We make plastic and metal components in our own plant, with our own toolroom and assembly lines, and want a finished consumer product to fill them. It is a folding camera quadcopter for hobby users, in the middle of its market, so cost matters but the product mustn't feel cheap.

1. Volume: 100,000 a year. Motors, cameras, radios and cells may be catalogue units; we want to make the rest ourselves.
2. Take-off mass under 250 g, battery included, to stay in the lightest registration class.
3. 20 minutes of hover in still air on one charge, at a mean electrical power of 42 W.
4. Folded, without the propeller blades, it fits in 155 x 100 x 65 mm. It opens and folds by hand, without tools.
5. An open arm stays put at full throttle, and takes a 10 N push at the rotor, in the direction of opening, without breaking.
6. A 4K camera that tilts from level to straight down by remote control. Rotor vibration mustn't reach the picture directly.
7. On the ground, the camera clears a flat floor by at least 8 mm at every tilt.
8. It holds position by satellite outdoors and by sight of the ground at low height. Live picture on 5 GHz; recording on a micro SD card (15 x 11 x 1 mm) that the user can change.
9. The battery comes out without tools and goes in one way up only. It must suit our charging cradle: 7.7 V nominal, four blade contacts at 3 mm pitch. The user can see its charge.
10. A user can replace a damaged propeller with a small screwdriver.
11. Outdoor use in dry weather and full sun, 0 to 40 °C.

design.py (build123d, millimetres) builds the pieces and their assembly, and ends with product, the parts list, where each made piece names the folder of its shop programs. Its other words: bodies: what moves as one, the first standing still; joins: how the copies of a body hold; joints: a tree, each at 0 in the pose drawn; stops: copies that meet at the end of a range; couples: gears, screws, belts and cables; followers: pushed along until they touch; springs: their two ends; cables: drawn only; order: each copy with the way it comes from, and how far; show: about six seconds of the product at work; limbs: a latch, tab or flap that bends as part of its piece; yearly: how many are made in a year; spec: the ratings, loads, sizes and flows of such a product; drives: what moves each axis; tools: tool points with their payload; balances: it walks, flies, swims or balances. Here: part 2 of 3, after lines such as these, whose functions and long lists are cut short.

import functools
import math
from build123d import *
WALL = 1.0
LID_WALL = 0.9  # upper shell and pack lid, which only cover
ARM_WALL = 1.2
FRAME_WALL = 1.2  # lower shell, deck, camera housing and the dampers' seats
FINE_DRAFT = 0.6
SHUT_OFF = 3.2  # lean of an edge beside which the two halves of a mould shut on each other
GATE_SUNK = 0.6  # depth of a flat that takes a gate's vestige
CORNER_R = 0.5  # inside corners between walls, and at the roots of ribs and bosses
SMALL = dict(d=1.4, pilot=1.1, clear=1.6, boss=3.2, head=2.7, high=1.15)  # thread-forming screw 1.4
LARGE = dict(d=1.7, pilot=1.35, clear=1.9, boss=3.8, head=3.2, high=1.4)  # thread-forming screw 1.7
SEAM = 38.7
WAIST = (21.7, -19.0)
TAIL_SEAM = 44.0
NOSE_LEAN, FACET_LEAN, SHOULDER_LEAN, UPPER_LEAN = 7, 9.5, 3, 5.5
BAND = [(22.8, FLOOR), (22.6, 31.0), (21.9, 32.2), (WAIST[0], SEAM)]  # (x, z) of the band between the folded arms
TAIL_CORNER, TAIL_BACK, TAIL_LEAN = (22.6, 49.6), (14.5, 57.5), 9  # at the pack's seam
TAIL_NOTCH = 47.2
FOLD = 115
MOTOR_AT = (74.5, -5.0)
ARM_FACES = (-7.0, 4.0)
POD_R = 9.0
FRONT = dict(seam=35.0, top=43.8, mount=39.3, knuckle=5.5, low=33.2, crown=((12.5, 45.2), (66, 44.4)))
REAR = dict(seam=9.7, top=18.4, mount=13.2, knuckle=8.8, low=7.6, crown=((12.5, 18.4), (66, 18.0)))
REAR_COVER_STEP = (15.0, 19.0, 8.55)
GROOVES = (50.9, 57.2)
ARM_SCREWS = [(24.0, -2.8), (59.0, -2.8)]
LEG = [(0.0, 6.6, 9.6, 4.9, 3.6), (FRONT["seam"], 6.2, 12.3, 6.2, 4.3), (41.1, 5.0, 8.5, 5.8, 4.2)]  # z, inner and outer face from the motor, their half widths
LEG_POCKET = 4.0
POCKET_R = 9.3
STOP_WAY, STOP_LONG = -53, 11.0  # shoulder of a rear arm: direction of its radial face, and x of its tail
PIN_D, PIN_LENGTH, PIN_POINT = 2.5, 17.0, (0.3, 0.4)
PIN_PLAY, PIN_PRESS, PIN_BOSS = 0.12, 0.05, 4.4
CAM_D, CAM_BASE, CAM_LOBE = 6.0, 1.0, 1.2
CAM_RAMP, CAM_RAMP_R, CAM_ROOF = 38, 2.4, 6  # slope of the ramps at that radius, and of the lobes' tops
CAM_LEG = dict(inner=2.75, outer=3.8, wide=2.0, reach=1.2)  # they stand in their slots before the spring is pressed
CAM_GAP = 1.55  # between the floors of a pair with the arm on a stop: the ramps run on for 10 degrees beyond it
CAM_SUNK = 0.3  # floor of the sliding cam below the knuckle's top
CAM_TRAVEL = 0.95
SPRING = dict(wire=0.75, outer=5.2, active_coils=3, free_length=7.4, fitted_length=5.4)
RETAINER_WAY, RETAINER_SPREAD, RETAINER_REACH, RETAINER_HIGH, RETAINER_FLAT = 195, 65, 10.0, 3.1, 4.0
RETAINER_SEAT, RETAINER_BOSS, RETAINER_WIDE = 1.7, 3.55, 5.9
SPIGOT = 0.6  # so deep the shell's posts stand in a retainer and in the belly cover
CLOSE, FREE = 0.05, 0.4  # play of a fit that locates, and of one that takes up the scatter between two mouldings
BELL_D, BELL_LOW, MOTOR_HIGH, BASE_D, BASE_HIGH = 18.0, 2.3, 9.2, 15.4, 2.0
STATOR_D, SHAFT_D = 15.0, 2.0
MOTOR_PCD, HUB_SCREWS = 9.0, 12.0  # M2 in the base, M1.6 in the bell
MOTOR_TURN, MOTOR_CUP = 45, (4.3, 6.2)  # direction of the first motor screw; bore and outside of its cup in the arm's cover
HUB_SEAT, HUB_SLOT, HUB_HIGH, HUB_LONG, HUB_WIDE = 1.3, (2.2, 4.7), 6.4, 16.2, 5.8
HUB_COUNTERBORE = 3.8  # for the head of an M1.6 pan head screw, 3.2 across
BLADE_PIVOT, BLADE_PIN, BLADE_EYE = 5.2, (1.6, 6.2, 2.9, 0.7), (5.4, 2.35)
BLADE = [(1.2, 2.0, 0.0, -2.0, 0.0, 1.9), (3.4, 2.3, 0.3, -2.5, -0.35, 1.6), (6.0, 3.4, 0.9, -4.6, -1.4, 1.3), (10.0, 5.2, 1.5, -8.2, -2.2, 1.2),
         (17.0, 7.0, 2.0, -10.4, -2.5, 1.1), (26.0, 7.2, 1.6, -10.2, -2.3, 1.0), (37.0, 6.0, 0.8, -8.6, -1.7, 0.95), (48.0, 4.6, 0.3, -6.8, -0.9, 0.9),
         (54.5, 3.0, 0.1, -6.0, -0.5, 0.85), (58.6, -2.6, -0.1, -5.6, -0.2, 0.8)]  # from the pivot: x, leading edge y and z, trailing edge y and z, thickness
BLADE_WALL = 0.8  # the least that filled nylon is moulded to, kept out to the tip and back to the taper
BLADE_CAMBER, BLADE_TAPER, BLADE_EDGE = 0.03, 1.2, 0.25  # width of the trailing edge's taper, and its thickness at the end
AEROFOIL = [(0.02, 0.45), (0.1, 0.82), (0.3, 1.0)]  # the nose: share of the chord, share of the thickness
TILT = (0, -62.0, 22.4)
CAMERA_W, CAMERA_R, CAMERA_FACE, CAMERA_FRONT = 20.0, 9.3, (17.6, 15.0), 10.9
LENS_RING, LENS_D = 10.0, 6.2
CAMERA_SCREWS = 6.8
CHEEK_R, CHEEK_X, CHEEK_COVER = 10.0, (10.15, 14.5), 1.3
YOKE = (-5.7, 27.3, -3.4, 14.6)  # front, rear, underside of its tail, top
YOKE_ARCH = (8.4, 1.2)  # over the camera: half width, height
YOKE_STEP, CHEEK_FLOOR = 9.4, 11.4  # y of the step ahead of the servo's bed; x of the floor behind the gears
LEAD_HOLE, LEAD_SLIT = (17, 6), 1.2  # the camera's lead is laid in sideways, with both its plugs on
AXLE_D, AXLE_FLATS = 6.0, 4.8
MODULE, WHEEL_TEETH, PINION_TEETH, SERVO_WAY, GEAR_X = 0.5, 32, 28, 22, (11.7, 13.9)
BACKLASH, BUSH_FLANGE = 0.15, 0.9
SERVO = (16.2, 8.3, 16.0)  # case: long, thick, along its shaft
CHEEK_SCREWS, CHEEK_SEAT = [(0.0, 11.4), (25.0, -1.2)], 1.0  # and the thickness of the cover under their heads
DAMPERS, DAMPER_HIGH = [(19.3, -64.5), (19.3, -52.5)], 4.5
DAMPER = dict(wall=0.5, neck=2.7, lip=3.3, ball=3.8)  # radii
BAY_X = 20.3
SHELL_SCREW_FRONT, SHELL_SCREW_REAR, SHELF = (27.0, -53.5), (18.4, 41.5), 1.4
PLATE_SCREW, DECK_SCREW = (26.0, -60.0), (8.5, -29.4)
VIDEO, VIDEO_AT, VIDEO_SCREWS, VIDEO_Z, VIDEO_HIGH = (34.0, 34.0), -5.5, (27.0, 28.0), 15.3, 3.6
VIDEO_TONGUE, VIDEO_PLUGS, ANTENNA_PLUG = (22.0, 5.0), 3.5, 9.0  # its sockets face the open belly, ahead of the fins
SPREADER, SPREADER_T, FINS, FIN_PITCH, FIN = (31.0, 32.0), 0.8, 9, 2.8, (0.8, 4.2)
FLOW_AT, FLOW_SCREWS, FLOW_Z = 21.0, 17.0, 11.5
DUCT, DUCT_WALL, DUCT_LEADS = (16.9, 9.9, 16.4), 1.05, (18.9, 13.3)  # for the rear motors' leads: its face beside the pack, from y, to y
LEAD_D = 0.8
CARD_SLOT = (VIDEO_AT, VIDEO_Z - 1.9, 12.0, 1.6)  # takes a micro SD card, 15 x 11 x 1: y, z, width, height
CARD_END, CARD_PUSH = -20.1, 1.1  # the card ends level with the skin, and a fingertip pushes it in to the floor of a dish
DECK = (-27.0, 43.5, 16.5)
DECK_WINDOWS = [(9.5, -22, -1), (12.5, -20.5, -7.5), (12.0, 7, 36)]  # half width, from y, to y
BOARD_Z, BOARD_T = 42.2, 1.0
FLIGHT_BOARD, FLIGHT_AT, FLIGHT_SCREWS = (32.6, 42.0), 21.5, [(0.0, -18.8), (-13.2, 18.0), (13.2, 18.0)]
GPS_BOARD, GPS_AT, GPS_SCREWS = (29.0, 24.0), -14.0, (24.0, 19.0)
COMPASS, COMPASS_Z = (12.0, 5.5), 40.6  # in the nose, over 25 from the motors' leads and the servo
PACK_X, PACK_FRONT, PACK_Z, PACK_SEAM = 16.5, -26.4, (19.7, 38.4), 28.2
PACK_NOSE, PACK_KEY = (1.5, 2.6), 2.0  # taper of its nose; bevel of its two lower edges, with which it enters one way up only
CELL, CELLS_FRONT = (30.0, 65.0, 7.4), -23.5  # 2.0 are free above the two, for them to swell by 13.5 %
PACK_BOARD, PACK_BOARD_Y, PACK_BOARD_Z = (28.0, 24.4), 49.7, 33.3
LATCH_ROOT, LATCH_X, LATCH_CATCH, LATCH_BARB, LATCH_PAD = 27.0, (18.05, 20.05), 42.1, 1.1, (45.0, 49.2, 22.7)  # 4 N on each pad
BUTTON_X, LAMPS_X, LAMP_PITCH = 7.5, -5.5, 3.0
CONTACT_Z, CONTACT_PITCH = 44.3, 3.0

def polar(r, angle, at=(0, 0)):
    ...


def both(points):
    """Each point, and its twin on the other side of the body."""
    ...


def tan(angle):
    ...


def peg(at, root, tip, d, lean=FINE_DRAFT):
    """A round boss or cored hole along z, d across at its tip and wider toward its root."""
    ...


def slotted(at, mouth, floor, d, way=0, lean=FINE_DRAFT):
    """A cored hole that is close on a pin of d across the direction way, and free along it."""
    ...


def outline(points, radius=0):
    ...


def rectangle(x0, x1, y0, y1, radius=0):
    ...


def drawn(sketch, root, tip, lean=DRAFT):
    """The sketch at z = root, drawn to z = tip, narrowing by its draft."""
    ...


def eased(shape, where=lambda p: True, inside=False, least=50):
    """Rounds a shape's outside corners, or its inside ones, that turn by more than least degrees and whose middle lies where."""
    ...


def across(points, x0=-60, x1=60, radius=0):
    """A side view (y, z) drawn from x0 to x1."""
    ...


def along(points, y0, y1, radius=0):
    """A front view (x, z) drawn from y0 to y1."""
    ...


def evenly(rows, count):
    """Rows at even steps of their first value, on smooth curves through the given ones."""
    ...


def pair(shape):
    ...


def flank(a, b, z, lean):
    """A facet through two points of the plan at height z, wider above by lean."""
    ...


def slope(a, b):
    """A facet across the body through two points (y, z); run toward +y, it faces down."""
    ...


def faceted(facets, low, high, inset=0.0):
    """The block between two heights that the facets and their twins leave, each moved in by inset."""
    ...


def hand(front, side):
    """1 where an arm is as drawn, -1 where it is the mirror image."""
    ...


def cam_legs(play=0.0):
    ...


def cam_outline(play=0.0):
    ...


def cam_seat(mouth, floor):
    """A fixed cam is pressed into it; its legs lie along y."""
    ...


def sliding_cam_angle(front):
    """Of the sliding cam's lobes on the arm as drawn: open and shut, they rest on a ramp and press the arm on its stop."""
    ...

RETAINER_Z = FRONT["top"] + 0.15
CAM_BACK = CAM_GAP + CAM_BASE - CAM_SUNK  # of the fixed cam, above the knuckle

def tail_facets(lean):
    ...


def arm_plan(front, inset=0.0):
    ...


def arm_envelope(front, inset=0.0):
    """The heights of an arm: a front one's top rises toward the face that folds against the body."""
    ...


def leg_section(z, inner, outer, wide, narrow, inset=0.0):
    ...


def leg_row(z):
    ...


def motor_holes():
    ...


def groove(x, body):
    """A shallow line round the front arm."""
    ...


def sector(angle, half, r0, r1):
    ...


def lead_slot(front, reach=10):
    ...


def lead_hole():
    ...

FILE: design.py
@functools.cache
def arm(front):
    size = FRONT if front else REAR
    seam, top, mount = size["seam"], size["top"], size["mount"]
    spring_seat = top - CAM_SUNK - CAM_BASE - SPRING["fitted_length"]
    with BuildPart() as part:
        add(drawn(arm_plan(front), seam, seam + 11))
        if not front:  # this shoulder meets the pocket's wall end on, and stops the open arm
            add(drawn(outline([polar(size["knuckle"] - 1, STOP_WAY), polar(POCKET_R + FRAME_WALL, STOP_WAY), (STOP_LONG, ARM_FACES[0] + WALL)]), seam, seam + 11))
        add(arm_envelope(front), mode=Mode.INTERSECT)
        if front:
            add(loft([leg_section(*row) for row in LEG[1:]], mode=Mode.PRIVATE))
            under_grooves = drawn(arm_plan(front, 0.15), seam, seam + 11) & arm_envelope(front, 0.15)
            add([groove(x, under_grooves) for x in GROOVES], mode=Mode.SUBTRACT)
        with BuildPart(mode=Mode.PRIVATE) as room:
            add(eased(drawn(arm_plan(front, ARM_WALL), seam, seam + 11) & arm_envelope(front, ARM_WALL), lambda p: abs(p.Z - (mount - WALL)) < 0.01))
            x, y = ARM_SCREWS[1]
            add(drawn(rectangle(2.5, x, y - 0.6, y + 0.6), top + 2, seam + 4.5, FINE_DRAFT), mode=Mode.SUBTRACT)  # rib
            add(peg((0, 0), top, spring_seat - 0.9, 2 * CAM_LEG["outer"] + (2.7 if front else 2.1)), mode=Mode.SUBTRACT)  # round the cam's pocket
            add(eased(room.part, lambda p: p.Z > top - ARM_WALL - 0.4 and p.X < x), mode=Mode.REPLACE)
            if front:
                add(loft([leg_section(seam, 5, 12.3, 5, 4.2, ARM_WALL), leg_section(mount - WALL, 5, 10.0, 5, 4.2, ARM_WALL)], mode=Mode.PRIVATE))
            add(peg((0, 0), top, seam - 1, PIN_D + 1.8), mode=Mode.SUBTRACT)
            add([peg(p, top + 2, seam - 1, SMALL["boss"]) for p in ARM_SCREWS], mode=Mode.SUBTRACT)
        add(room.part, mode=Mode.SUBTRACT)
        add([peg(p, seam - 1, cup_top(front), SMALL["boss"] + 1) for p in ARM_SCREWS], mode=Mode.SUBTRACT)
        add([peg(p, seam, size["crown"][1][1] - ARM_WALL - 0.2 * front, SMALL["pilot"] - 0.1) for p in ARM_SCREWS], mode=Mode.SUBTRACT)  # cored up to the roof
        add(peg((0, 0), top + 1, spring_seat, CAM_D + 0.1), mode=Mode.SUBTRACT)
        add(Rot(0, 0, sliding_cam_angle(front)) * drawn(cam_outline(0.08), top - CAM_SUNK - CAM_BASE - CAM_LEG["reach"] - CAM_TRAVEL, top + 1, -FINE_DRAFT), mode=Mode.SUBTRACT)
        add(peg((0, 0), seam - 0.1, spring_seat + 0.1, PIN_D + PIN_PLAY), mode=Mode.SUBTRACT)
        add(lead_slot(front), mode=Mode.SUBTRACT)
        add(peg(MOTOR_AT, mount + 3, mount, BASE_D + 0.2), mode=Mode.SUBTRACT)
        add([peg(p, mount + 0.1, mount - WALL - 0.1, 2.2) for p in motor_holes()] + [peg(MOTOR_AT, mount + 0.1, mount - WALL - 0.1, 3.6)], mode=Mode.SUBTRACT)
        add(drawn(lead_hole(), mount + 0.1, mount - WALL - 0.1, 0), mode=Mode.SUBTRACT)
    return part.part


def cup_top(front):
    return (FRONT if front else REAR)["low"] + SMALL["high"] + 0.15 + WALL


def cover_outside(front, inset=0.0):
    size = FRONT if front else REAR
    with BuildPart() as body:
        add(drawn(arm_plan(front, inset), size["seam"], size["low"] + (WALL if inset else 0), 1 if inset else 12))
        if not front:
            x0, x1, z = REAR_COVER_STEP
            low, z = size["low"] + bool(inset) * WALL, z + bool(inset) * WALL
            add(along([(-12, z), (x0, z), (x1, low), (x1, 0), (-12, 0)], -12, 12), mode=Mode.SUBTRACT)
    return body.part


@functools.cache
def arm_cover(front):
    size = FRONT if front else REAR
    seam, low, pod_floor = size["seam"], size["low"], size["mount"] - WALL
    with BuildPart() as cover:
        add(cover_outside(front))
        if front:
            leg = loft([leg_section(*row) for row in LEG[:2]], mode=Mode.PRIVATE)
            add(leg.fillet(0.6, leg.edges().group_by(Axis.Z)[0]))
            add([groove(x, drawn(arm_plan(front, 0.15), seam, low - 1, 12)) for x in GROOVES], mode=Mode.SUBTRACT)
        add(cover_outside(front, ARM_WALL), mode=Mode.SUBTRACT)
        add([peg(p, low + 0.5, cup_top(front), SMALL["head"] + 2.1) for p in ARM_SCREWS])
        add([eased(peg(p, low + 0.5, pod_floor, MOTOR_CUP[1]), lambda q: q.Z > seam) for p in motor_holes()])  # the motor's screws clamp cover, arm and motor
        add([Pos(MOTOR_AT) * drawn(sector(MOTOR_TURN + 120 * k, 22, MOTOR_PCD / 2, POD_R - 0.7), low + 0.5, seam, FINE_DRAFT) for k in range(3)])
        for x in (36, 46):  # lugs that locate it in the arm
            add([drawn(rectangle(x - 2, x + 2, y, y + 1.2), low + 0.5, seam + 1.2) for y in (ARM_FACES[0] + ARM_WALL + 0.05, ARM_FACES[1] - ARM_WALL - 1.25)])
        if front:
            add(loft([leg_section(*leg_row(z), WALL) for z in (LEG_POCKET, seam)], mode=Mode.PRIVATE), mode=Mode.SUBTRACT)  # takes the antenna
            add(peg((0, 0), low + 0.5, seam, PIN_D + 1.8))
            add(lead_slot(front), mode=Mode.SUBTRACT)
        add([peg(p, low - 1, cup_top(front) - WALL, SMALL["head"] + 0.3) for p in ARM_SCREWS], mode=Mode.SUBTRACT)
        add([peg(p, low - 1, pod_floor - WALL, MOTOR_CUP[0]) for p in motor_holes()] + [peg(p, low, pod_floor + 1, 2.2, 0.1) for p in motor_holes()], mode=Mode.SUBTRACT)
        add([peg(p, low, seam + 3, SMALL["clear"], 0.1) for p in ARM_SCREWS] + [peg((0, 0), low - 1, seam + 1, PIN_D + PIN_PLAY, 0.1)], mode=Mode.SUBTRACT)
    return cover.part


def handed(shape, way, plane=Plane.XZ):
    with BuildPart() as piece:
        add(shape)
        if way < 0:
            mirror(about=plane, mode=Mode.REPLACE)
    return piece.part


def make_front_arm(side=1):
    return handed(arm(True), hand(True, side))


def make_rear_arm(side=1):
    return handed(arm(False), hand(False, side))


def make_front_arm_cover(side=1):
    return handed(arm_cover(True), hand(True, side))


def make_rear_arm_cover(side=1):
    return handed(arm_cover(False), hand(False, side))


def make_hinge_cam():
    """Its floor lies on z = 0. Two lobes rise from it, whose ramps are screw faces; two legs key it."""
    rate = math.degrees(1 / (CAM_RAMP_R * tan(CAM_RAMP)))  # degrees for each mm of rise
    foot = round(FOLD / 4 + rate * CAM_GAP / 2, 1)  # half of a lobe's angle on the floor
    fan = outline([polar(1, -foot), polar(6, -foot), polar(6, foot), polar(1, foot)]).face()
    with BuildPart() as cam:
        add(drawn(cam_outline(), 0, -CAM_BASE, 0))
        Box(2 * CAM_D, CAM_D - 2 * GATE_SUNK, 4 * CAM_BASE, mode=Mode.INTERSECT)  # flats, for the gate
        add([drawn(leg, -CAM_BASE, -CAM_BASE - CAM_LEG["reach"], 0) for leg in cam_legs()])
        chamfer(cam.edges().group_by(Axis.Z)[0].filter_by(Axis.X), 0.4)
        with BuildPart(mode=Mode.PRIVATE) as lobe:
            add(peg((0, 0), 0, CAM_LOBE + 0.1, CAM_D - 0.2, 0.1))
            add(peg((0, 0), 2, 0, PIN_D + 0.9), mode=Mode.SUBTRACT)
            for s in (1, -1):
                add(Solid.extrude_linear_with_rotation(fan, (0, 0, 0), (0, 0, CAM_LOBE + 0.2), s * rate * (CAM_LOBE + 0.2)), mode=Mode.INTERSECT)
                split(bisect_by=Plane((0, 0, CAM_LOBE), z_dir=(0, s * tan(CAM_ROOF), 1)), keep=Keep.BOTTOM)
        with PolarLocations(0, 2):
            add(lobe.part)
        Cylinder((PIN_D + PIN_PLAY) / 2, 6, mode=Mode.SUBTRACT)
    return cam.part


def retainer_screws():
    return [polar(RETAINER_REACH, s * RETAINER_SPREAD) for s in (1, -1)]


def retainer_hollows():
    """Seat of the fixed cam, slots for its legs, and seats of the shell's two posts: a slot that points at the pin, and a free one."""
    keyed, free = retainer_screws()
    slots = [Rot(0, 0, 90) * drawn(leg, 0, RETAINER_HIGH + 0.1, 0) for leg in cam_legs(-0.02)]
    return [cam_seat(-1, FRONT["top"] + CAM_BACK - RETAINER_Z), *slots, slotted(keyed, -1, SPIGOT, LARGE["boss"], RETAINER_SPREAD), peg(free, -1, SPIGOT, LARGE["boss"] + FREE)]


def make_hinge_retainer():
    """Its underside lies on z = 0; x runs between its two screws, toward the body. The hinge's pin centres it, and one post clocks it."""
    screws = retainer_screws()
    with BuildPart() as retainer:
        with BuildSketch(mode=Mode.PRIVATE) as plan:
            Circle(CAM_LEG["outer"] + 1.1)
            for s in (1, -1):
                with Locations(polar(RETAINER_REACH / 2, s * RETAINER_SPREAD)):
                    SlotCenterToCenter(RETAINER_REACH, RETAINER_WIDE, s * RETAINER_SPREAD)
            fillet([v for v in plan.vertices() if math.hypot(v.X, v.Y) < 6 and abs(v.Y) > 1], 1.5)
            for s in (1, -1):  # flats that clear the upper shell
                with Locations(polar(RETAINER_FLAT + 1, s * RETAINER_WAY)):
                    Rectangle(2, 6.4, s * RETAINER_WAY, mode=Mode.SUBTRACT)
        add(drawn(plan.sketch, 0, RETAINER_HIGH))
        add(peg((0, 0), RETAINER_HIGH, RETAINER_BOSS, PIN_BOSS))
        add([peg(p, RETAINER_HIGH + 0.1, RETAINER_SEAT, LARGE["boss"] + 2.6) for p in screws], mode=Mode.SUBTRACT)
        add([peg(p, 2, -1, LARGE["d"] + FREE, 0.1) for p in screws] + [peg((0, 0), 4, 1, PIN_D + CLOSE, 0.1)], mode=Mode.SUBTRACT)
        add(retainer_hollows(), mode=Mode.SUBTRACT)
    return retainer.part


def headed_pin(d, length, head_d, head_high):
    with BuildPart() as pin:
        with BuildSketch(Plane.XZ):
            add(outline([(0, -length), (d / 2 - 0.25, -length), (d / 2, 0.4 - length), (d / 2, 0), (head_d / 2, 0), (head_d / 2, head_high / 2), (head_d / 2 - head_high * 0.7, head_high), (0, head_high)]))
        revolve(axis=Axis.Z)
    return pin.part


def hinge_pin_profile():
    r, (less, long) = PIN_D / 2, PIN_POINT
    return [(0, 0), (r - less, 0), (r, long), (r, PIN_LENGTH - long), (r - less, PIN_LENGTH), (0, PIN_LENGTH)]


def make_hinge_pin():
    """Its lower end is knurled and pressed into the lower shell."""
    with BuildPart() as pin:
        with BuildSketch(Plane.XZ):
            add(outline(hinge_pin_profile()))
        revolve(axis=Axis.Z)
    return pin.part


def make_hinge_spring():
    with BuildPart() as spring:
        with BuildSketch():
            Circle(SPRING["outer"] / 2)
            Circle(SPRING["outer"] / 2 - SPRING["wire"], mode=Mode.SUBTRACT)
        extrude(amount=SPRING["fitted_length"])
    return spring.part


def make_antenna():
    with BuildPart() as strip:
        Box(0.6, 5, 22, align=(Align.MIN, Align.CENTER, Align.MIN))
    return strip.part


# Motors and propellers

def make_motor_base():
    with BuildPart() as base:
        with BuildSketch():
            Circle(BASE_D / 2)
            with PolarLocations(BASE_D / 2, 3, 30):
                Circle(3.3, mode=Mode.SUBTRACT)  # leads and air
        extrude(amount=BASE_HIGH)
        Cylinder(3.2, 6.8, align=(Align.CENTER, Align.CENTER, Align.MIN))
        with PolarLocations(MOTOR_PCD / 2, 3, 90):
            Cylinder(1.0, 2 * BASE_HIGH, mode=Mode.SUBTRACT)
        Cylinder(2.5, 20, mode=Mode.SUBTRACT)
    return base.part


def make_motor_stator():
    with BuildPart() as stator:
        with BuildSketch(Plane.XY.offset(3.3)):
            Circle(STATOR_D / 2)
            with PolarLocations(STATOR_D / 2, 9, 20):
                Rectangle(6.4, 0.8, mode=Mode.SUBTRACT)
        extrude(amount=3)
        with PolarLocations(5.4, 9):
            with Locations((0, 0, 4.8)):
                add(Plane.YZ * drawn(rectangle(-1.2, 1.2, -2.2, 2.2, 1), -1.3, 1.3, 0))  # coils
        Cylinder(3.2, 20, mode=Mode.SUBTRACT)
    return stator.part


def make_motor_bearing():
    with BuildPart() as bearing:
        with BuildSketch():
            Circle(2.5)
            Circle(SHAFT_D / 2 + 0.01, mode=Mode.SUBTRACT)
        extrude(amount=2.5)
    return bearing.part


def make_motor_bell():
    top = MOTOR_HIGH - 1.9
    with BuildPart() as bell:
        with BuildSketch(Plane.XZ):
            add(outline([(0, 0.3), (1, 0.3), (1, 0.7), (1.8, 0.7), (1.8, 1.1), (1, 1.1), (1, 6.85), (1.6, 6.85), (1.6, top), (BELL_D / 2 - 0.5, top), (BELL_D / 2 - 0.5, BELL_LOW), (BELL_D / 2, BELL_LOW),
                         (BELL_D / 2, MOTOR_HIGH - 0.3), (BELL_D / 2 - 0.3, MOTOR_HIGH), (SHAFT_D / 2, MOTOR_HIGH), (SHAFT_D / 2, MOTOR_HIGH + 2.6), (0.7, MOTOR_HIGH + 3), (0, MOTOR_HIGH + 3)]))
        revolve(axis=Axis.Z)
        with BuildSketch(Plane.XY.offset(2.8)):
            for k in range(12):
                add(sector(30 * k, 12, STATOR_D / 2 + 0.2, BELL_D / 2 - 0.3))  # magnets
        extrude(amount=4)
        with BuildSketch(Plane.XY.offset(top)) as windows:
            for k in range(4):
                add(sector(45 + 90 * k, 24, 3.4, 7.4))
            fillet(windows.vertices(), 0.7)
        extrude(amount=2, mode=Mode.SUBTRACT)
        with Locations(*[(0, s * HUB_SCREWS / 2, MOTOR_HIGH) for s in (1, -1)]):
            Cylinder(0.8, 4, mode=Mode.SUBTRACT)
    return bell.part


def hub_slot(side, reach=10, half=9):
    return drawn(rectangle(side * (BLADE_PIVOT - BLADE_EYE[0] / 2 - 0.3), side * reach, -half, half), *HUB_SLOT, 0)


def make_propeller_hub():
    with BuildPart() as hub:
        with BuildSketch(mode=Mode.PRIVATE) as foot:
            x, y = HUB_LONG / 2, HUB_SCREWS / 2 + 2.6
            add(outline([(x, -2.9), (x, 2.9), (3.9, 3.6), (2.5, y), (-2.5, y), (-3.9, 3.6), (-x, 2.9), (-x, -2.9), (-3.9, -3.6), (-2.5, -y), (2.5, -y), (3.9, -3.6)], 2.4))
        add(drawn(foot.sketch, 0, HUB_SLOT[0], 2))
        with BuildSketch(mode=Mode.PRIVATE) as bridge:
            SlotOverall(HUB_LONG - 0.2, HUB_WIDE)
        add(drawn(bridge.sketch, HUB_SLOT[0], HUB_HIGH))
        add([hub_slot(s) for s in (1, -1)], mode=Mode.SUBTRACT)
        screws = [(0, s * HUB_SCREWS / 2) for s in (1, -1)]
        add([peg(p, HUB_SLOT[0] + 0.1, HUB_SEAT, HUB_COUNTERBORE) for p in screws], mode=Mode.SUBTRACT)
        add([peg(p, 2, -1, 1.8, 0.1) for p in screws] + [peg((0, 0), -1, HUB_HIGH + 1, SHAFT_D + 0.05, 0.1)], mode=Mode.SUBTRACT)
        with Locations(*[(s * BLADE_PIVOT, 0) for s in (1, -1)]):
            Cylinder(BLADE_PIN[0] / 2 - 0.01, 20, mode=Mode.SUBTRACT)
    return hub.part


def blade_rows():
    return evenly(BLADE, 24)


def blade_section(x, y0, z0, y1, z1, thick):
    """A cambered aerofoil: round in front, thickest at 30 % of its chord, and tapered to a thin edge behind."""
    lead, trail = Vector(x, y0, z0), Vector(x, y1, z1)
    chord = trail - lead
    up = Vector(1, 0, 0).cross(-chord).normalized()
    camber = lambda f: 4 * f * (1 - f) * BLADE_CAMBER * chord.length * min(x / 10, 1)
    crest, taper, wall = AEROFOIL[-1][0], 1 - min(BLADE_TAPER / chord.length, 0.3), max(BLADE_WALL, 0.6 * thick)
    rows = [*((f, share * thick) for f, share in AEROFOIL), ((crest + taper) / 2, (3 * thick + wall) / 4), (taper, wall), (1, BLADE_EDGE)]
    back, face = ([lead + chord * f + up * (camber(f) + side * t / 2) for f, t in rows] for side in (1, -1))
    steps = [math.sqrt(f) for f in (0, *(f for f, _ in rows))]
    return Wire([*(Edge.make_spline([lead, *points], [up * side, points[-1] - points[-2]], parameters=steps) for points, side in ((back, 1), (face, -1))), Edge.make_line(back[-1], face[-1])])


@functools.cache
def blade():
    """Turns counter-clockwise, seen from above; its pivot is the origin."""
    with BuildPart() as part:
        add(Solid.make_loft([blade_section(*row) for row in blade_rows()]))
        Cylinder(BLADE_EYE[0] / 2, BLADE_EYE[1])
        with Locations((GATE_SUNK - BLADE_EYE[0] / 2, 0)):  # flat for the gate, inside the hub
            Box(2, BLADE_EYE[0], 5, align=(Align.MAX, Align.CENTER, Align.CENTER), mode=Mode.SUBTRACT)
        Cylinder((BLADE_PIN[0] + PIN_PLAY) / 2, 5, mode=Mode.SUBTRACT)
    return part.part


def make_blade(way=1):
    return handed(blade(), way)


def make_blade_pin():
    return headed_pin(*BLADE_PIN)


# Camera. Yoke and covers are drawn about the tilt axis; the housing's halves with z along the lens and y up.

SERVO_AT = polar(MODULE * (WHEEL_TEETH + PINION_TEETH) / 2, SERVO_WAY)
SERVO_TOP = CHEEK_X[0] + WALL - 0.1  # x of its case's face


def axle_outline(play=0.0):
    """Hexagon that keys an axle in the housing."""
    return outline([polar((AXLE_FLATS + play) / math.sqrt(3), 90 + 60 * k) for k in range(6)])


def axle_sockets(reach=CAMERA_W):
    return pair(Plane.YZ * drawn(axle_outline(-0.04), CAMERA_W / 2 - 2.6, reach, 0))


def axle_lugs(play=0.0):
    """They reach back from the housing's front half, round the sockets; with play, their windows in the rear half."""
    return pair(drawn(rectangle(CAMERA_W / 2 - 2.3 - play, CAMERA_W / 2 + 4 * play, -3.5 - play, 3.5 + play), 0, -3.9 - play, SHUT_OFF))


def camera_body(front, inset=0.0):
    w, r = CAMERA_W / 2 - inset, CAMERA_R - inset
    with BuildPart() as body:
        if front:
            rows = [(0, w, r, 3.2), (CAMERA_FRONT - 3.2, w - 0.2, r - 0.5, 4.0), (CAMERA_FRONT - 0.5 - inset, CAMERA_FACE[0] / 2 - inset, CAMERA_FACE[1] / 2 - inset, 4.0),
                    (CAMERA_FRONT - inset, CAMERA_FACE[0] / 2 - 1.6 - inset, CAMERA_FACE[1] / 2 - 1.4 - inset, 3.4)]
            loft([Pos(0, 0, z) * rectangle(-a, a, -b, b, c - inset) for z, a, b, c in rows], ruled=True)
        else:
            add(drawn(rectangle(-w, w, -r, r, 3.2 - inset), 0, -r))
            with Locations(Rot(0, 90, 0)):
                Cylinder(r + 0.02, 2 * CAMERA_W, mode=Mode.INTERSECT)
    return body.part


def camera_half(front):
    way = 1 if front else -1
    with BuildPart() as half:
        add(camera_body(front))
        with BuildPart(mode=Mode.PRIVATE) as room:
            add(camera_body(front, FRAME_WALL))
            if front:
                add(pair(drawn(rectangle(CAMERA_W / 2 - 2.3, CAMERA_W, -3.5, 3.5), 0, 12, -FINE_DRAFT)), mode=Mode.SUBTRACT)
            add([peg((0, s * CAMERA_SCREWS), way * 12, 0, SMALL["boss"] if front else SMALL["head"] + 2.1) for s in (1, -1)], mode=Mode.SUBTRACT)
        add(room.part, mode=Mode.SUBTRACT)
    return half.part


def make_camera_front():
    with BuildPart() as front:
        add(camera_half(True))
        add(axle_lugs())
        add(axle_sockets(), mode=Mode.SUBTRACT)
        add(drawn(rectangle(-CAMERA_W, -CAMERA_W / 4, -LEAD_SLIT / 2, LEAD_SLIT / 2), -1, -5, -FINE_DRAFT), mode=Mode.SUBTRACT)  # for the lead
        add(peg((0, -CAMERA_R + 1.9), 0, 7.2, 3.7, 0.8) & drawn(rectangle(-3, 3, -12, -CAMERA_R + 0.8), 0, 8, 0))  # swelling under the lower screw
        add(peg((0, 0), CAMERA_FRONT + 1, CAMERA_FRONT - 2, LENS_RING + 0.1, 0.1), mode=Mode.SUBTRACT)
        add([peg((0, s * CAMERA_SCREWS), -1, 4.5, SMALL["pilot"] - 0.05) for s in (1, -1)], mode=Mode.SUBTRACT)
    return front.part


def make_camera_back():
    with BuildPart() as back:
        add(camera_half(False))
        add(axle_lugs(0.08), mode=Mode.SUBTRACT)
        add([peg((0, s * CAMERA_SCREWS), -12, -WALL, SMALL["head"] + 0.3) for s in (1, -1)], mode=Mode.SUBTRACT)
        add([peg((0, s * CAMERA_SCREWS), -2, 1, SMALL["clear"], 0.1) for s in (1, -1)], mode=Mode.SUBTRACT)
    return back.part


def make_camera_module():
    """Sensor board, lens holder and barrel, with the ring that shows round the glass."""
    with BuildPart() as module:
        add(drawn(rectangle(-6.2, 6.2, -4.4, 4.4, 0.8), 0, 0.8, 0))
        add(drawn(rectangle(-4.2, 4.2, -4.2, 4.2, 0.8), 0.8, 4, 0))
        add(drawn(rectangle(-2.4, 0, -3, 3), 0, -1.6, 0))  # socket of its lead
        with BuildSketch(Plane.XZ):
            add(outline([(0, 4), (3.5, 4), (3.5, 8.6), (LENS_RING / 2 + 0.6, 8.6), (LENS_RING / 2 + 0.6, CAMERA_FRONT - FRAME_WALL), (LENS_RING / 2 - 0.1, CAMERA_FRONT - FRAME_WALL), (LENS_RING / 2 - 0.1, CAMERA_FRONT + 0.1),
                         (LENS_D / 2 + 0.3, CAMERA_FRONT + 0.1), (LENS_D / 2, CAMERA_FRONT - 0.3), (LENS_D / 2, CAMERA_FRONT - 1.5), (0, CAMERA_FRONT - 1.5)]))
        revolve(axis=Axis.Z)
        Box(20, LENS_RING - 0.1, 30, mode=Mode.INTERSECT)  # flats between the screws' bosses
    return module.part


def make_lens():
    with BuildPart() as lens:
        with BuildSketch(Plane.XZ):
            with BuildLine():
                Polyline((LENS_D / 2, 0.8), (LENS_D / 2, 0), (0, 0), (0, 1.4))
                TangentArc((0, 1.4), (LENS_D / 2, 0.8), tangent=(1, 0))
            make_face()
        revolve(axis=Axis.Z)
    return lens.part


def cheek_outline(inset=0.0, top=YOKE[3]):
    front, rear, low, _ = YOKE
    with BuildSketch() as sketch:
        Circle(CHEEK_R - inset)
        add(outline([(front + inset, low + inset), (rear - inset, low + inset), (rear - inset - 0.2, top - inset), (front + inset + 0.1, top - inset)], 1.5 - inset))
    return sketch.sketch


def clip_window(x0, x1):
    return across([(-CHEEK_R - 1, -1.8), (-CHEEK_R + 2, -1.8), (-CHEEK_R + 2, 1.8), (-CHEEK_R - 1, 1.8)], x0, x1)


def servo_outline(play=0.0):
    (y, z), (long, thick, _) = SERVO_AT, SERVO
    return rectangle(y - thick / 2 - play, y - thick / 2 + long + play, z - thick / 2 - play, z + thick / 2 + play)


def damper_ears():
    return [(x, y - TILT[1]) for x, y in both(DAMPERS)]


def between_cheeks():
    """Drafted downward beside the camera, and both ways from the servo's bed; a leaning step lies between the two."""
    x, top, bed = CHEEK_X[0], YOKE[3] + 1, SERVO_AT[1] - SERVO[1] / 2 - 0.5
    sides = [(x + 0.6, -45), (x - 0.05, top)], [(x + 0.45, -45), (x - 0.08, bed), (x + 0.1, top)]
    step = flank((0, YOKE_STEP), (1, YOKE_STEP), bed, SHUT_OFF)
    return [along([*side, *[(-a, b) for a, b in side[::-1]]], -45, 65).split(step, keep) for side, keep in zip(sides, (Keep.TOP, Keep.BOTTOM))]


def yoke_arch(ahead=1):
    (half, high), z = YOKE_ARCH, CAMERA_R + 0.2
    with BuildSketch() as arch:
        with BuildLine():
            ThreePointArc((-half, z), (0, z + high), (half, z))
            Polyline((half, z), (half, z - 1), (-half, z - 1), (-half, z))
        make_face()
    return Plane.XZ * drawn(arch.sketch, -YOKE[0] + ahead, -YOKE[0] - 2, 0)

def make_yoke():
    front, rear, low, top = YOKE
    x0, x1 = CHEEK_X
    bed = SERVO_AT[1] - SERVO[1] / 2 - 0.05
    with BuildPart() as yoke:
        with BuildPart(mode=Mode.PRIVATE) as cheek:
            add(Plane.YZ * drawn(cheek_outline(), x0 - 0.1, x1))
            add(between_cheeks(), mode=Mode.SUBTRACT)
            with BuildPart(mode=Mode.PRIVATE) as room:
                add(eased(Plane.YZ * drawn(cheek_outline(FRAME_WALL), x1, CHEEK_FLOOR), lambda p: p.X < GEAR_X[0]))
                add(Plane.YZ * peg((0, 0), x0, GEAR_X[0] - 0.1, AXLE_D + 2, 45), mode=Mode.SUBTRACT)  # the wheel and the bush run on it
                add([Plane.YZ * peg(p, x0, x1, SMALL["boss"]) for p in CHEEK_SCREWS], mode=Mode.SUBTRACT)
            add(room.part, mode=Mode.SUBTRACT)
            add(clip_window(CHEEK_FLOOR, x1 + 1), mode=Mode.SUBTRACT)
            add([Plane.YZ * peg(p, x1 + 1, x0 - 1, d, 0.1) for p, d in [((0, 0), AXLE_D + 0.1), *((p, SMALL["pilot"]) for p in CHEEK_SCREWS)]], mode=Mode.SUBTRACT)
            for x, y in damper_ears()[::2]:
                with BuildSketch(mode=Mode.PRIVATE) as ear:
                    with Locations((x, y)):
                        Circle(DAMPER["ball"])
                    add(rectangle(x1 - 0.5, x, y - 2.8, y + 2.8))
                    with Locations((x, y)):
                        Circle(DAMPER["neck"], mode=Mode.SUBTRACT)
                add(drawn(ear.sketch, top - FRAME_WALL, top, 0))
        add(pair(cheek.part))
        add(across([(front + 0.1, CAMERA_R + 0.2), (front + 1.2, CAMERA_R + 0.2), (front + 1.3, top - FRAME_WALL), (8, top - FRAME_WALL), (8, top - 0.1), (front + 0.2, top - 0.1)], -x0 - 0.3, x0 + 0.3))  # bridge
        add(yoke_arch(), mode=Mode.SUBTRACT)
        add(across([(10, bed - 1.1), (rear - 1.2, bed - 1.1), (rear - 1.1, low + 0.1), (rear, low + 0.1), (rear - 0.2, top - 2), (rear - 1.2, top - 2), (rear - 1.3, bed), (10, bed)], -x0 - 0.3, x0 + 0.3))  # the servo's bed
        add(Plane.YZ * drawn(servo_outline(0.05), x0 - 0.5, x1, 0), mode=Mode.SUBTRACT)
        under_bridge = lambda p: CAMERA_R + 1 < p.Z < top - 1 and front + 1 < p.Y < 7
        at_bed = lambda p: YOKE_STEP + 2 < p.Y < rear - 0.8 and low + 1 < p.Z < (top - 3 if p.X < x0 - 1 else bed - 1)
        add(eased(yoke.part, lambda p: abs(p.X) < x0 + 0.2 and (under_bridge(p) or at_bed(p)), inside=True), mode=Mode.REPLACE)
        add(drawn(rectangle(SERVO_TOP - SERVO[2] - 1.1, SERVO_TOP - SERVO[2], 10.5, 19), bed - 0.5, bed + 4))
        add(Plane.YZ * peg(LEAD_HOLE, -x1, -x0 + 1, 4.0, 0.1), mode=Mode.SUBTRACT)  # camera lead
        slit = Rot(0, 0, math.degrees(math.atan2(LEAD_HOLE[1], LEAD_HOLE[0]))) * rectangle(0, math.hypot(*LEAD_HOLE), -LEAD_SLIT / 2, LEAD_SLIT / 2)
        add(Plane.YZ * drawn(slit, -x1, -x0 + 0.5, 0), mode=Mode.SUBTRACT)
    return yoke.part


def make_cheek_cover(side=1):
    """Drawn with z outward from the cheek's rim and y up."""
    with BuildPart() as cover:
        add(drawn(cheek_outline(0.1, YOKE[3] - FRAME_WALL), 0, CHEEK_COVER, 2))
        chamfer(cover.edges().group_by(Axis.Z)[-1], 0.5)
        add(drawn(sector(180, 70, CHEEK_R - 2.2, CHEEK_R - FRAME_WALL - 0.1), 0, -0.5, 0))  # lip
        add(drawn(sector(180, 9.5, CHEEK_R - 2.2, CHEEK_R - 0.15), 0, -0.5, 0))  # key in the clip's window
        add(drawn(sector(180, 9.5, CHEEK_R - 1.25, CHEEK_R - 0.15), 0, -0.95, 0))
        add([hole for p in CHEEK_SCREWS for hole in (peg(p, 2, -1, SMALL["clear"], 0.1), peg(p, 2, CHEEK_SEAT, SMALL["head"] + 0.5))], mode=Mode.SUBTRACT)
        if side > 0:
            add(peg((SERVO_AT[0] + 10, SERVO_AT[1]), 0, SERVO_TOP - CHEEK_X[1], 1.8))  # holds the servo in
        else:
            add(peg((0, AXLE_D / 2), 0, GEAR_X[0] + BUSH_FLANGE + 0.2 - CHEEK_X[1], 1.6))  # keeps the bush in, where its slit never passes
            mirror(about=Plane.YZ, mode=Mode.REPLACE)
    return cover.part


def gear_outline(teeth):
    """Involute teeth of 20 degrees; one points along +x."""
    pitch = MODULE * teeth / 2
    base, tip, root = pitch * math.cos(math.radians(20)), pitch + MODULE, pitch - 1.25 * MODULE
    involute = lambda r: math.sqrt(max((r / base) ** 2 - 1, 0)) - math.acos(min(base / r, 1))
    half = lambda r: math.degrees((math.pi * MODULE / 2 - BACKLASH / 2) / (2 * pitch) + involute(pitch) - involute(r))
    with BuildSketch() as sketch:
        with BuildLine():
            for k in range(teeth):
                a = 360 * k / teeth
                for s in (1, -1):
                    ThreePointArc([polar(r, a + s * half(r)) for r in (root, pitch, tip)])
                Line(polar(tip, a - half(tip)), polar(tip, a + half(tip)))
                Line(polar(root, a + half(root)), polar(root, a + 360 / teeth - half(root)))
        make_face()
    return sketch.sketch


def axle(part_top, bore):
    """Journal and hexagon, with z outward from the camera's middle."""
    with BuildPart() as stub:
        add(peg((0, 0), part_top, CAMERA_W / 2 + 0.05, AXLE_D - 0.05, 0.1))
        add(drawn(Rot(0, 0, 90) * axle_outline(), CAMERA_W / 2 + 0.05, CAMERA_W / 2 - 2.3, 0))
    return stub.part, peg((0, 0), GEAR_X[1] + 1, CAMERA_W / 2 - 3, bore)


def make_tilt_wheel():
    with BuildPart() as wheel:
        add(drawn(Rot(0, 0, SERVO_WAY) * gear_outline(WHEEL_TEETH), *GEAR_X, 0))
        stub, bore = axle(GEAR_X[0] + 0.1, 2.6)
        add(stub)
        add(peg((0, 0), GEAR_X[1] + 1, GEAR_X[0] + 1.1, 12.4, 2) - peg((0, 0), GEAR_X[0], GEAR_X[1] + 2, 4.8), mode=Mode.SUBTRACT)
        add(bore, mode=Mode.SUBTRACT)
    return wheel.part


def spline_outline(play=0.0):
    with BuildSketch() as sketch:
        Circle(1.95 + play)
        Rectangle(3.0 + 2 * play, 5, mode=Mode.INTERSECT)
    return sketch.sketch


def make_tilt_pinion():
    with BuildPart() as pinion:
        add(drawn(Rot(0, 0, SERVO_WAY + 180 + 180 / PINION_TEETH) * gear_outline(PINION_TEETH), *GEAR_X, 0))
        add(peg((0, 0), GEAR_X[1] + 1, GEAR_X[0] + 1.1, 10.4, 2) - peg((0, 0), GEAR_X[0], GEAR_X[1] + 2, 6.0), mode=Mode.SUBTRACT)
        add(drawn(spline_outline(-0.02), GEAR_X[0] - 1, GEAR_X[1] + 1, 0), mode=Mode.SUBTRACT)
    return pinion.part


def bush_hollows():
    """Its bore, and the slit by which it slips over the camera's lead."""
    return [axle(GEAR_X[0], 2.9)[1], drawn(rectangle(0, AXLE_D, -LEAD_SLIT / 2, LEAD_SLIT / 2), CAMERA_W / 2 - 3, GEAR_X[1], -SHUT_OFF)]


def make_pivot_bush():
    with BuildPart() as bush:
        add(peg((0, 0), GEAR_X[0], GEAR_X[0] + BUSH_FLANGE, AXLE_D + 2))
        add(axle(GEAR_X[0] + 0.1, 2.9)[0])
        add(bush_hollows(), mode=Mode.SUBTRACT)
    return bush.part


def make_servo_case():
    with BuildPart() as case:
        add(drawn(servo_outline(), SERVO_TOP - SERVO[2], SERVO_TOP, 0))
        fillet(case.edges().filter_by(Axis.Z), 0.6)
        with Locations((*SERVO_AT, SERVO_TOP)):
            Cylinder(2.0, 6, mode=Mode.SUBTRACT)
    return case.part


def make_servo_output():
    with BuildPart() as output:
        add(peg((0, 0), SERVO_TOP - 3, GEAR_X[0], 3.93, 0.1))
        add(drawn(spline_outline(), GEAR_X[0], GEAR_X[1], 0))
    return output.part


def damper_core(top=DAMPER_HIGH + 2.4):
    """The room in a damper; the rubber is stripped off it."""
    wall, neck, _, ball = DAMPER.values()
    with BuildPart() as core:
        with BuildSketch(Plane.XZ):
            add(rectangle(0, neck - wall, -2.4, top))
            with Locations((neck - wall, DAMPER_HIGH / 2)):
                SlotCenterToCenter(2 * wall, 2 * (ball - neck - wall))
        revolve(axis=Axis.Z)
    return core.part


def make_damper():
    """A thin hollow ball between two grooves. It stands on the yoke's ear, at z = 0."""
    wall, neck, lip, ball = DAMPER.values()
    half = [(neck, wall), (lip, wall), (lip, 0), (neck, 0), (neck, -FRAME_WALL), (lip, -FRAME_WALL), (lip, -FRAME_WALL - wall), (neck, -2.4), (0, -2.4)]
    with BuildPart() as damper:
        with BuildSketch(Plane.XZ):
            add(outline([*half, *[(r, DAMPER_HIGH - z) for r, z in half[::-1]]]))
            with Locations((neck, DAMPER_HIGH / 2)):
                Circle(ball - neck)
        revolve(axis=Axis.Z)
        add(damper_core(), mode=Mode.SUBTRACT)
    return damper.part


def make_damper_plate():
    ((x, y0), (_, y1)), rim = DAMPERS, DAMPER["ball"]
    with BuildPart() as plate:
        with BuildSketch(mode=Mode.PRIVATE) as plan:
            add(rectangle(-x - rim, x + rim, y0 - rim, y1 + rim, rim))
            with Locations((0, PLATE_SCREW[1])):
                SlotCenterToCenter(2 * PLATE_SCREW[0], 4.6)
            for s in (1, -1):
                add(rectangle(s * 1.5, s * 14.5, y0 + 0.2, y1 - 0.2, 1.5), mode=Mode.SUBTRACT)
            with Locations(*both(DAMPERS)):
                Circle(DAMPER["neck"], mode=Mode.SUBTRACT)
            with Locations(*both([PLATE_SCREW])):
                Circle(SMALL["clear"] / 2, mode=Mode.SUBTRACT)
        add(drawn(plan.sketch, 0, FRAME_WALL, 0))
        add([drawn(rectangle(-15.5, 15.5, y - 0.55, y + 0.55), 0.5, 2.8) for y in (y0 - 1.2, y1 + 1.2)])  # ribs
    return plate.part


# Deck and electronics

def flight_screws():
    return [(x, y + FLIGHT_AT) for x, y in FLIGHT_SCREWS]


def corners(size, y=0.0):
    return [(a * size[0] / 2, y + b * size[1] / 2) for a, b in ((1, 1), (-1, -1), (1, -1), (-1, 1))]


def make_deck():
    y0, y1, x = DECK
    with BuildPart() as deck:
        with BuildSketch(mode=Mode.PRIVATE) as plan:
            add(rectangle(-x, x, y0, y1, 1))
            with Locations(*both([(DECK_SCREW[0], DECK_SCREW[1] + 2)])):
                SlotCenterToCenter(4, 4.6, 90)
            add(rectangle(-BAY_X - 0.2, BAY_X + 0.2, DUCT[1], DUCT[2] + 1, 0.5))  # lies on the ducts
            with Locations(*both([(DUCT_LEADS[0], DUCT[1])])):
                SlotOverall(2 * (DUCT_LEADS[1] - DUCT[1] + 1.4), LEAD_D - 0.05, 90, mode=Mode.SUBTRACT)  # grips the three leads
            add(rectangle(-BAY_X - 0.2, BAY_X + 0.2, SHELL_SCREW_REAR[1] - 2.2, SHELL_SCREW_REAR[1] + 2.2, 1))
            for half, a, b in DECK_WINDOWS:
                add(rectangle(-half, half, a, b, 2), mode=Mode.SUBTRACT)
            with Locations(*both([DECK_SCREW, SHELL_SCREW_REAR])):
                Circle(SMALL["clear"] / 2, mode=Mode.SUBTRACT)
        add(drawn(plan.sketch, SEAM, SEAM + FRAME_WALL, 0))
        add(pair(drawn(rectangle(x - 1.3, x - 0.1, y0 + 1, y1 - 7), SEAM + 0.5, SEAM + 2.2)))  # ribs
        posts = flight_screws() + corners(GPS_SCREWS, GPS_AT)
        add([peg(p, SEAM + 0.5, BOARD_Z, SMALL["boss"]) for p in posts])
        add([peg(p, BOARD_Z + 1, SEAM - 1, SMALL["pilot"] - 0.05) for p in posts], mode=Mode.SUBTRACT)
    return deck.part


def board(size, thick, holes, d=SMALL["clear"]):
    with BuildPart() as plate:
        with BuildSketch():
            RectangleRounded(*size, 1.5)
            if holes:
                with Locations(*holes):
                    Circle(d / 2, mode=Mode.SUBTRACT)
        extrude(amount=thick)
    return plate.part


def make_flight_board():
    return board(FLIGHT_BOARD, BOARD_T, FLIGHT_SCREWS)


def make_pack_board():
    return board(PACK_BOARD, BOARD_T, [])


def make_gps_module():
    with BuildPart() as module:
        add(board(GPS_BOARD, BOARD_T, corners(GPS_SCREWS)))
        add(drawn(rectangle(-6.5, 6.5, -6, 6, 0.5), 0, -2, 0))  # receiver under its shield
        add(pair(drawn(rectangle(10.5, 13.5, -3.5, 3.5), BOARD_T, BOARD_T + 2.5, 0)))  # sockets: to the flight board, and from the compass
    return module.part


def make_compass():
    with BuildPart() as compass:
        add(board(COMPASS, BOARD_T, []))
        add(drawn(rectangle(1.5, 4.5, -1.5, 1.5), BOARD_T, BOARD_T + 0.9, 0))  # sensor
        add(drawn(rectangle(-5, 0, -1.5, 1.5), BOARD_T, BOARD_T + 2.5, 0))  # socket
    return compass.part


def make_gps_patch():
    with BuildPart() as patch:
        add(drawn(rectangle(-9, 9, -9, 9, 1.5), 0, 3.8, 0))
        add(drawn(rectangle(-7, 7, -7, 7, 0.5), 3.8, 3.9, 0))
        add(peg((0, 1.7), 3.9, 4.4, 1.2, 40))
    return patch.part


def make_video_module():
    """Its upper face lies on z = 0."""
    (wide, long), y0, y1 = VIDEO_TONGUE, -VIDEO[1] / 2 - VIDEO_TONGUE[1], VIDEO[1] / 2
    card, z = CARD_END + 15 + CARD_PUSH, CARD_SLOT[1] - VIDEO_Z
    with BuildPart() as module:
        add(Pos(0, 0, -BOARD_T) * board(VIDEO, BOARD_T, []))
        add(drawn(rectangle(-wide / 2, wide / 2, y0, 0, 1), 0, -BOARD_T, 0))
        add(drawn(rectangle(-3, 15, -12, 12, 0.6), -BOARD_T, -2.8, 0))  # shield over encoder and radio
        add([peg(p, -BOARD_T, -VIDEO_HIGH, 3.2, 0.1) for p in corners(VIDEO_SCREWS)])
        add(drawn(rectangle(-VIDEO[0] / 2, card + 0.6, -6.5, 6.5), -BOARD_T, -2.8, 0))  # push-push holder for a micro SD card
        add(drawn(rectangle(-VIDEO[0] / 2, card, -5.55, 5.55), z - 0.53, z + 0.53, 0), mode=Mode.SUBTRACT)
        sockets = [(x - 3, x + 3, y0, y0 + 3.5) for x in (-VIDEO_PLUGS, VIDEO_PLUGS)] + [(-3, 3, y1 - 3.5, y1)]  # flight board, camera, flow module
        add([drawn(rectangle(*r), -BOARD_T, -BOARD_T - 2.4, 0) for r in sockets])
        add([peg(p, -BOARD_T, -BOARD_T - 1.6, 2.0, 0.1) for p in both([(ANTENNA_PLUG, y0 + long / 2)])])  # antenna sockets
        add([peg(p, 1, -5, SMALL["clear"], 0.1) for p in corners(VIDEO_SCREWS)], mode=Mode.SUBTRACT)
    return module.part


def make_thermal_pad():
    with BuildPart() as pad:
        add(drawn(rectangle(-8, 8, -11, 11, 1), 0, 1.0, 0))
    return pad.part


def spreader_section():
    """(x, z): the plate lies on z = 0, and its fins hang down into the air that the belly's slots let in."""
    x, (thick, high) = SPREADER[0] / 2, FIN
    fins = [((k - (FINS - 1) / 2) * FIN_PITCH + a * thick / 2, -b * high) for k in range(FINS) for a, b in ((-1, 0), (-1, 1), (1, 1), (1, 0))]
    return [(-x, 0), *fins, (x, 0), (x, SPREADER_T), (-x, SPREADER_T)]


def make_heat_spreader():
    with BuildPart() as spreader:
        add(along(spreader_section(), -SPREADER[1] / 2, SPREADER[1] / 2))
        with Locations(*corners(VIDEO_SCREWS)):
            Cylinder(SMALL["clear"] / 2, 4, mode=Mode.SUBTRACT)
    return spreader.part


def make_flow_module():
    """Its upper face lies on z = 0; the lens looks down."""
    with BuildPart() as module:
        add(Pos(0, 0, -BOARD_T) * board((FLOW_SCREWS + 4.5, 9), BOARD_T, both([(FLOW_SCREWS / 2, 0)])))
        add(drawn(rectangle(-4, 4, -4, 4, 0.6), -BOARD_T, -4, 0))
        add(peg((0, 0), -4, -7.8, 5.2))
        add(drawn(rectangle(-3, 3, -4.2, -1), 0, 2.4, 0))  # socket
    return module.part


def blades(wide, high, y0, y1):
    return [across([(y0, -high / 2), (y1, -high / 2), (y1, high / 2), (y0, high / 2)], x - wide / 2, x + wide / 2) for x in ((k - 1.5) * CONTACT_PITCH for k in range(4))]


def make_pack_plug():
    """Four blades at 3 mm: plus, the gauge's clock and data, minus. They lie at z = 0 and point aft."""
    with BuildPart() as plug:
        add(drawn(rectangle(-7, 7, -4.5, 0), BOARD_Z + BOARD_T - CONTACT_Z, 1.6, 0))
        add(blades(0.5, 1.6, 0, 6.0))
    return plug.part


def make_pack_socket():
    with BuildPart() as socket:
        add(drawn(rectangle(-7, 7, -4.2, 0), -2.2, 1.2, 0))
        add(blades(0.5, 1.8, -5, -0.6), mode=Mode.SUBTRACT)
    return socket.part



def pack_ports(y0=54, y1=59):
    """Holes of button and lamps, half in each half of the case."""
    spots = [(BUTTON_X, 5.3), *((LAMPS_X + (k - 1.5) * LAMP_PITCH, 1.7) for k in range(4))]
    return [Solid.make_cylinder(d / 2, y1 - y0, Plane((x, y0, PACK_SEAM), z_dir=(0, 1, 0))) for x, d in spots]


def board_slot(root, tip):
    x = PACK_BOARD[0] / 2
    rib = drawn(rectangle(x - 1.0, PACK_X - 0.4, PACK_BOARD_Y - 1.1, PACK_BOARD_Y + BOARD_T + 1.1), root, tip, FINE_DRAFT)
    return pair(rib - drawn(rectangle(0, x + 0.15, PACK_BOARD_Y - 0.12, PACK_BOARD_Y + BOARD_T + 0.12), tip, root, FINE_DRAFT))


def pack_nose(lean, inset):
    """All that lies behind the taper of the pack's nose."""
    (less, long), (low, top), y = PACK_NOSE, PACK_Z, PACK_FRONT
    return faceted([flank((PACK_X - less, y), (PACK_X, y + long), PACK_SEAM, lean), slope((y, low + less), (y + long, low)), slope((y + long, top), (y, top - less))], 10, 60, inset)


def pack_bevels(inset):
    x, z = PACK_X - PACK_KEY - inset * math.sqrt(2), PACK_Z[0]
    return pair(along([(x - 1, z - 1), (x + 6, z + 6), (x + 6, z - 1)], PACK_FRONT - 1, TAIL_SEAM + 1 + inset))


def pack_tub(inset=0.0):
    half = [(PACK_X, PACK_FRONT), (PACK_X, TAIL_CORNER[1] + 0.1), (TAIL_CORNER[0] - 0.3, TAIL_CORNER[1] + 0.1), (TAIL_CORNER[0] - 0.8, TAIL_CORNER[1] + 1.05), TAIL_BACK]
    if inset:
        half = [(PACK_X - inset, PACK_FRONT + inset), (PACK_X - inset, TAIL_CORNER[1] + 0.1 + inset), (TAIL_CORNER[0] - 2.6, TAIL_CORNER[1] + 0.1 + inset), (TAIL_BACK[0] - inset / 2, TAIL_BACK[1] - inset)]
    tub = drawn(outline([*half, *[(-x, y) for x, y in half[::-1]]]), PACK_SEAM, PACK_Z[0] + inset, FINE_DRAFT)
    return (tub & pack_nose(FINE_DRAFT, inset)) - pack_bevels(inset)


def make_pack_case():
    (x0, x1), (y0, y1, x2), low, root = LATCH_X, LATCH_PAD, PACK_Z[0] + 2.6, LATCH_ROOT - CORNER_R
    with BuildPart() as case:
        add(eased(pack_tub(), lambda p: p.Y > TAIL_CORNER[1], inside=True))
        add(eased(pack_tub(WALL), lambda p: p.Z < PACK_SEAM - 0.1, least=20), mode=Mode.SUBTRACT)
        ribs = [p for k in range(3) for p in ((x2, y0 + 1.6 * k), (x2, y0 + 1.6 * k + 1.0), (x2 - 0.5, y0 + 1.6 * k + 1.05), (x2 - 0.5, y0 + 1.6 * k + 1.55))][:-2]
        latch = outline([(PACK_X - 0.6, root - 2), (x1 - 1.2, root - 2), (x1, root), (x1, LATCH_CATCH - 3.4), (x1 + LATCH_BARB, LATCH_CATCH - 0.7), (x1 + LATCH_BARB, LATCH_CATCH),
                         (x1, LATCH_CATCH), (x1, y0), *ribs, (x2 - 1.8, y1), (x2 - 1.8, y0 + 1.3), (x0, y0 + 1.3), (x0, root), (PACK_X - 0.6, root)])
        add(pair(drawn(latch, PACK_SEAM - 0.2, low, FINE_DRAFT)))
        add(eased(case.part, lambda p: abs(p.Y - root) < 2.5 and low + 1 < p.Z < PACK_SEAM - 1, inside=True), mode=Mode.REPLACE)
        add(board_slot(PACK_Z[0] + 0.5, PACK_SEAM - 2))
        add(drawn(rectangle(-6.5, 6.5, CELLS_FRONT + CELL[1] + 0.05, CELLS_FRONT + CELL[1] + 1.05), PACK_Z[0] + 0.5, PACK_SEAM - 3, FINE_DRAFT))  # behind the cells
        add(pack_ports(), mode=Mode.SUBTRACT)
    return case.part


@functools.cache
def pack_cap(inset=0.0):
    top = TAIL_NOTCH - 0.2
    side = [(TAIL_CORNER[0] + 0.1, PACK_SEAM), *BAND[1:], (WAIST[0] - (top - SEAM) * tan(UPPER_LEAN), top)]
    side = [(x - inset, z - inset * (k > 0) / (1 if k == len(side) - 1 else 2)) for k, (x, z) in enumerate(side)]
    with BuildPart() as cap:
        add(along([*side, *[(-x, z) for x, z in side[::-1]]], TAIL_SEAM - 1, 60))
        add(faceted([*tail_facets(-TAIL_LEAN), flank((0, TAIL_SEAM), (1, TAIL_SEAM), PACK_SEAM, -FINE_DRAFT)], 20, 50, inset), mode=Mode.INTERSECT)
        add(drawn(rectangle(inset - PACK_X, PACK_X - inset, PACK_FRONT + inset, TAIL_SEAM + 2), PACK_SEAM, PACK_Z[1] - inset, FINE_DRAFT) & pack_nose(-FINE_DRAFT, inset))
    return cap.part


def contact_window(y0=TAIL_SEAM - 1):
    return along([(-6, CONTACT_Z - 1.2), (6, CONTACT_Z - 1.2), (6, CONTACT_Z + 1.2), (-6, CONTACT_Z + 1.2)], y0, TAIL_SEAM + 1.6)


def make_pack_lid():
    with BuildPart() as lid:
        add(eased(pack_cap(), inside=True))
        add(eased(pack_cap(LID_WALL), lambda p: p.Z > PACK_SEAM + 0.1, least=20), mode=Mode.SUBTRACT)
        add([rib & pack_cap(WALL / 2) for rib in board_slot(TAIL_NOTCH - 0.7, SEAM + 2)])
        y = TAIL_SEAM - 1.2  # lugs that locate it on the case
        add(pair(along([(14.5, PACK_SEAM - 1.2), (15.4, PACK_SEAM - 1.2), (15.45, PACK_SEAM), (16, PACK_SEAM), (15.8, PACK_Z[1] - 0.5), (14.3, PACK_Z[1] - 0.5)], y - 0.45, y + 0.45)))
        add([*pack_ports(), contact_window()], mode=Mode.SUBTRACT)
    return lid.part


def make_cell():
    with BuildPart() as cell:
        Box(*CELL, align=(Align.CENTER, Align.MIN, Align.MIN))
        fillet(cell.edges().filter_by(Axis.Y), 2)
    return cell.part


def make_cell_pad():
    """Sticks on the cells' front ends, and holds them against the rib behind them."""
    with BuildPart() as pad:
        add(drawn(rectangle(-12, 12, -5.5, 5.5, 1), 0, 2.6, 0))
    return pad.part


def make_thermistor():
    with BuildPart() as sensor:
        add(drawn(rectangle(-1.8, 1.8, 0, 8, 0.8), 0, 0.5, 0))
    return sensor.part


SWITCH_TRAVEL = 0.25
TACT_SWITCH_W = 6  # body, both ways
TACT_SWITCH_H = 4.3  # height of the button's top over the board
TACT_SWITCH_HB = 3.5  # height of the body over the board
TACT_SWITCH_BUTTON = 3.5  # button diameter
TACT_SWITCH_RIM = 4.3  # height of the button's round part; below H if a square head for a cap stands on it
TACT_SWITCH_SQ = 0.0  # side of the square head, 0 if none
TACT_SWITCH_PX = 8  # terminals apart along x, middle of hole or pad
TACT_SWITCH_PY = 4.5  # terminals apart along y
TACT_SWITCH_LEG = 0.7  # terminal width
TACT_SWITCH_PIN = 0  # terminal length below the board's top, 0 for surface mount
TACT_SWITCH_SPAN = 9  # width over the terminals


def make_tact_switch_body():
    side, pin = TACT_SWITCH_W / 2, TACT_SWITCH_PX / 2
    leg = [(side - 0.3, 1), (side - 0.3, 1.3), (side + 0.7, 1.3), (side + 0.7, 0.3), (TACT_SWITCH_SPAN / 2, 0.3), (TACT_SWITCH_SPAN / 2, 0), (side + 0.4, 0), (side + 0.4, 1)]
    if TACT_SWITCH_PIN:  # kinked, so that it holds in the board until it is soldered
        leg = [(side - 0.3, 1), (side - 0.3, 1.3), (pin + 0.15, 1.3), (pin + 0.15, 0), (TACT_SWITCH_SPAN / 2, -1), (pin + 0.15, -2), (pin + 0.1, -TACT_SWITCH_PIN),
               (pin - 0.1, -TACT_SWITCH_PIN), (pin - 0.15, -2), (TACT_SWITCH_SPAN / 2 - 0.3, -1), (pin - 0.15, 0), (pin - 0.15, 1)]
    with BuildPart() as body:
        with Locations((0, 0, (TACT_SWITCH_HB - 0.4) / 2)):
            Box(TACT_SWITCH_W, TACT_SWITCH_W, TACT_SWITCH_HB - 0.4)
        with Locations((0, 0, TACT_SWITCH_HB - 0.2)):
            Box(TACT_SWITCH_W - 0.3, TACT_SWITCH_W - 0.3, 0.4)  # the steel cover
        with Locations(*[(s * 0.38 * TACT_SWITCH_W, t * 0.38 * TACT_SWITCH_W, TACT_SWITCH_HB + 0.1) for s in (-1, 1) for t in (-1, 1)]):
            Cylinder(0.07 * TACT_SWITCH_W, 0.2)  # the pegs that rivet it on
        with Locations((0, 0, TACT_SWITCH_HB)):
            Cylinder(TACT_SWITCH_BUTTON / 2 + 0.1, 2.6, mode=Mode.SUBTRACT)
        for y in (-TACT_SWITCH_PY / 2, TACT_SWITCH_PY / 2):
            with BuildSketch(Plane.XZ.offset(y)):
                with BuildLine():
                    Polyline(*leg, close=True)
                make_face()
                mirror(about=Plane.YZ)
            extrude(amount=TACT_SWITCH_LEG / 2, both=True)
    return body.part


def make_tact_switch_button():
    with BuildPart() as button:
        with Locations((0, 0, TACT_SWITCH_HB - 0.8)):
            Cylinder(TACT_SWITCH_BUTTON / 2, TACT_SWITCH_RIM - TACT_SWITCH_HB + 0.8, align=(Align.CENTER, Align.CENTER, Align.MIN))
        chamfer(button.faces().sort_by(Axis.Z)[-1].edges(), 0.15)
        if TACT_SWITCH_SQ:
            with Locations((0, 0, (TACT_SWITCH_RIM + TACT_SWITCH_H) / 2)):
                Box(TACT_SWITCH_SQ, TACT_SWITCH_SQ, TACT_SWITCH_H - TACT_SWITCH_RIM)  # a cap presses onto it
    return button.part


def make_power_button():
    with BuildPart() as button:
        add(drawn(rectangle(-4.2, 4.2, -1.0, 1.0, 0.5), 0, 1.1, 0))
        add(peg((0, 0), 0, 2.9, 5.0))
        chamfer(button.edges().group_by(Axis.Z)[-1], 0.3)
    return button.part
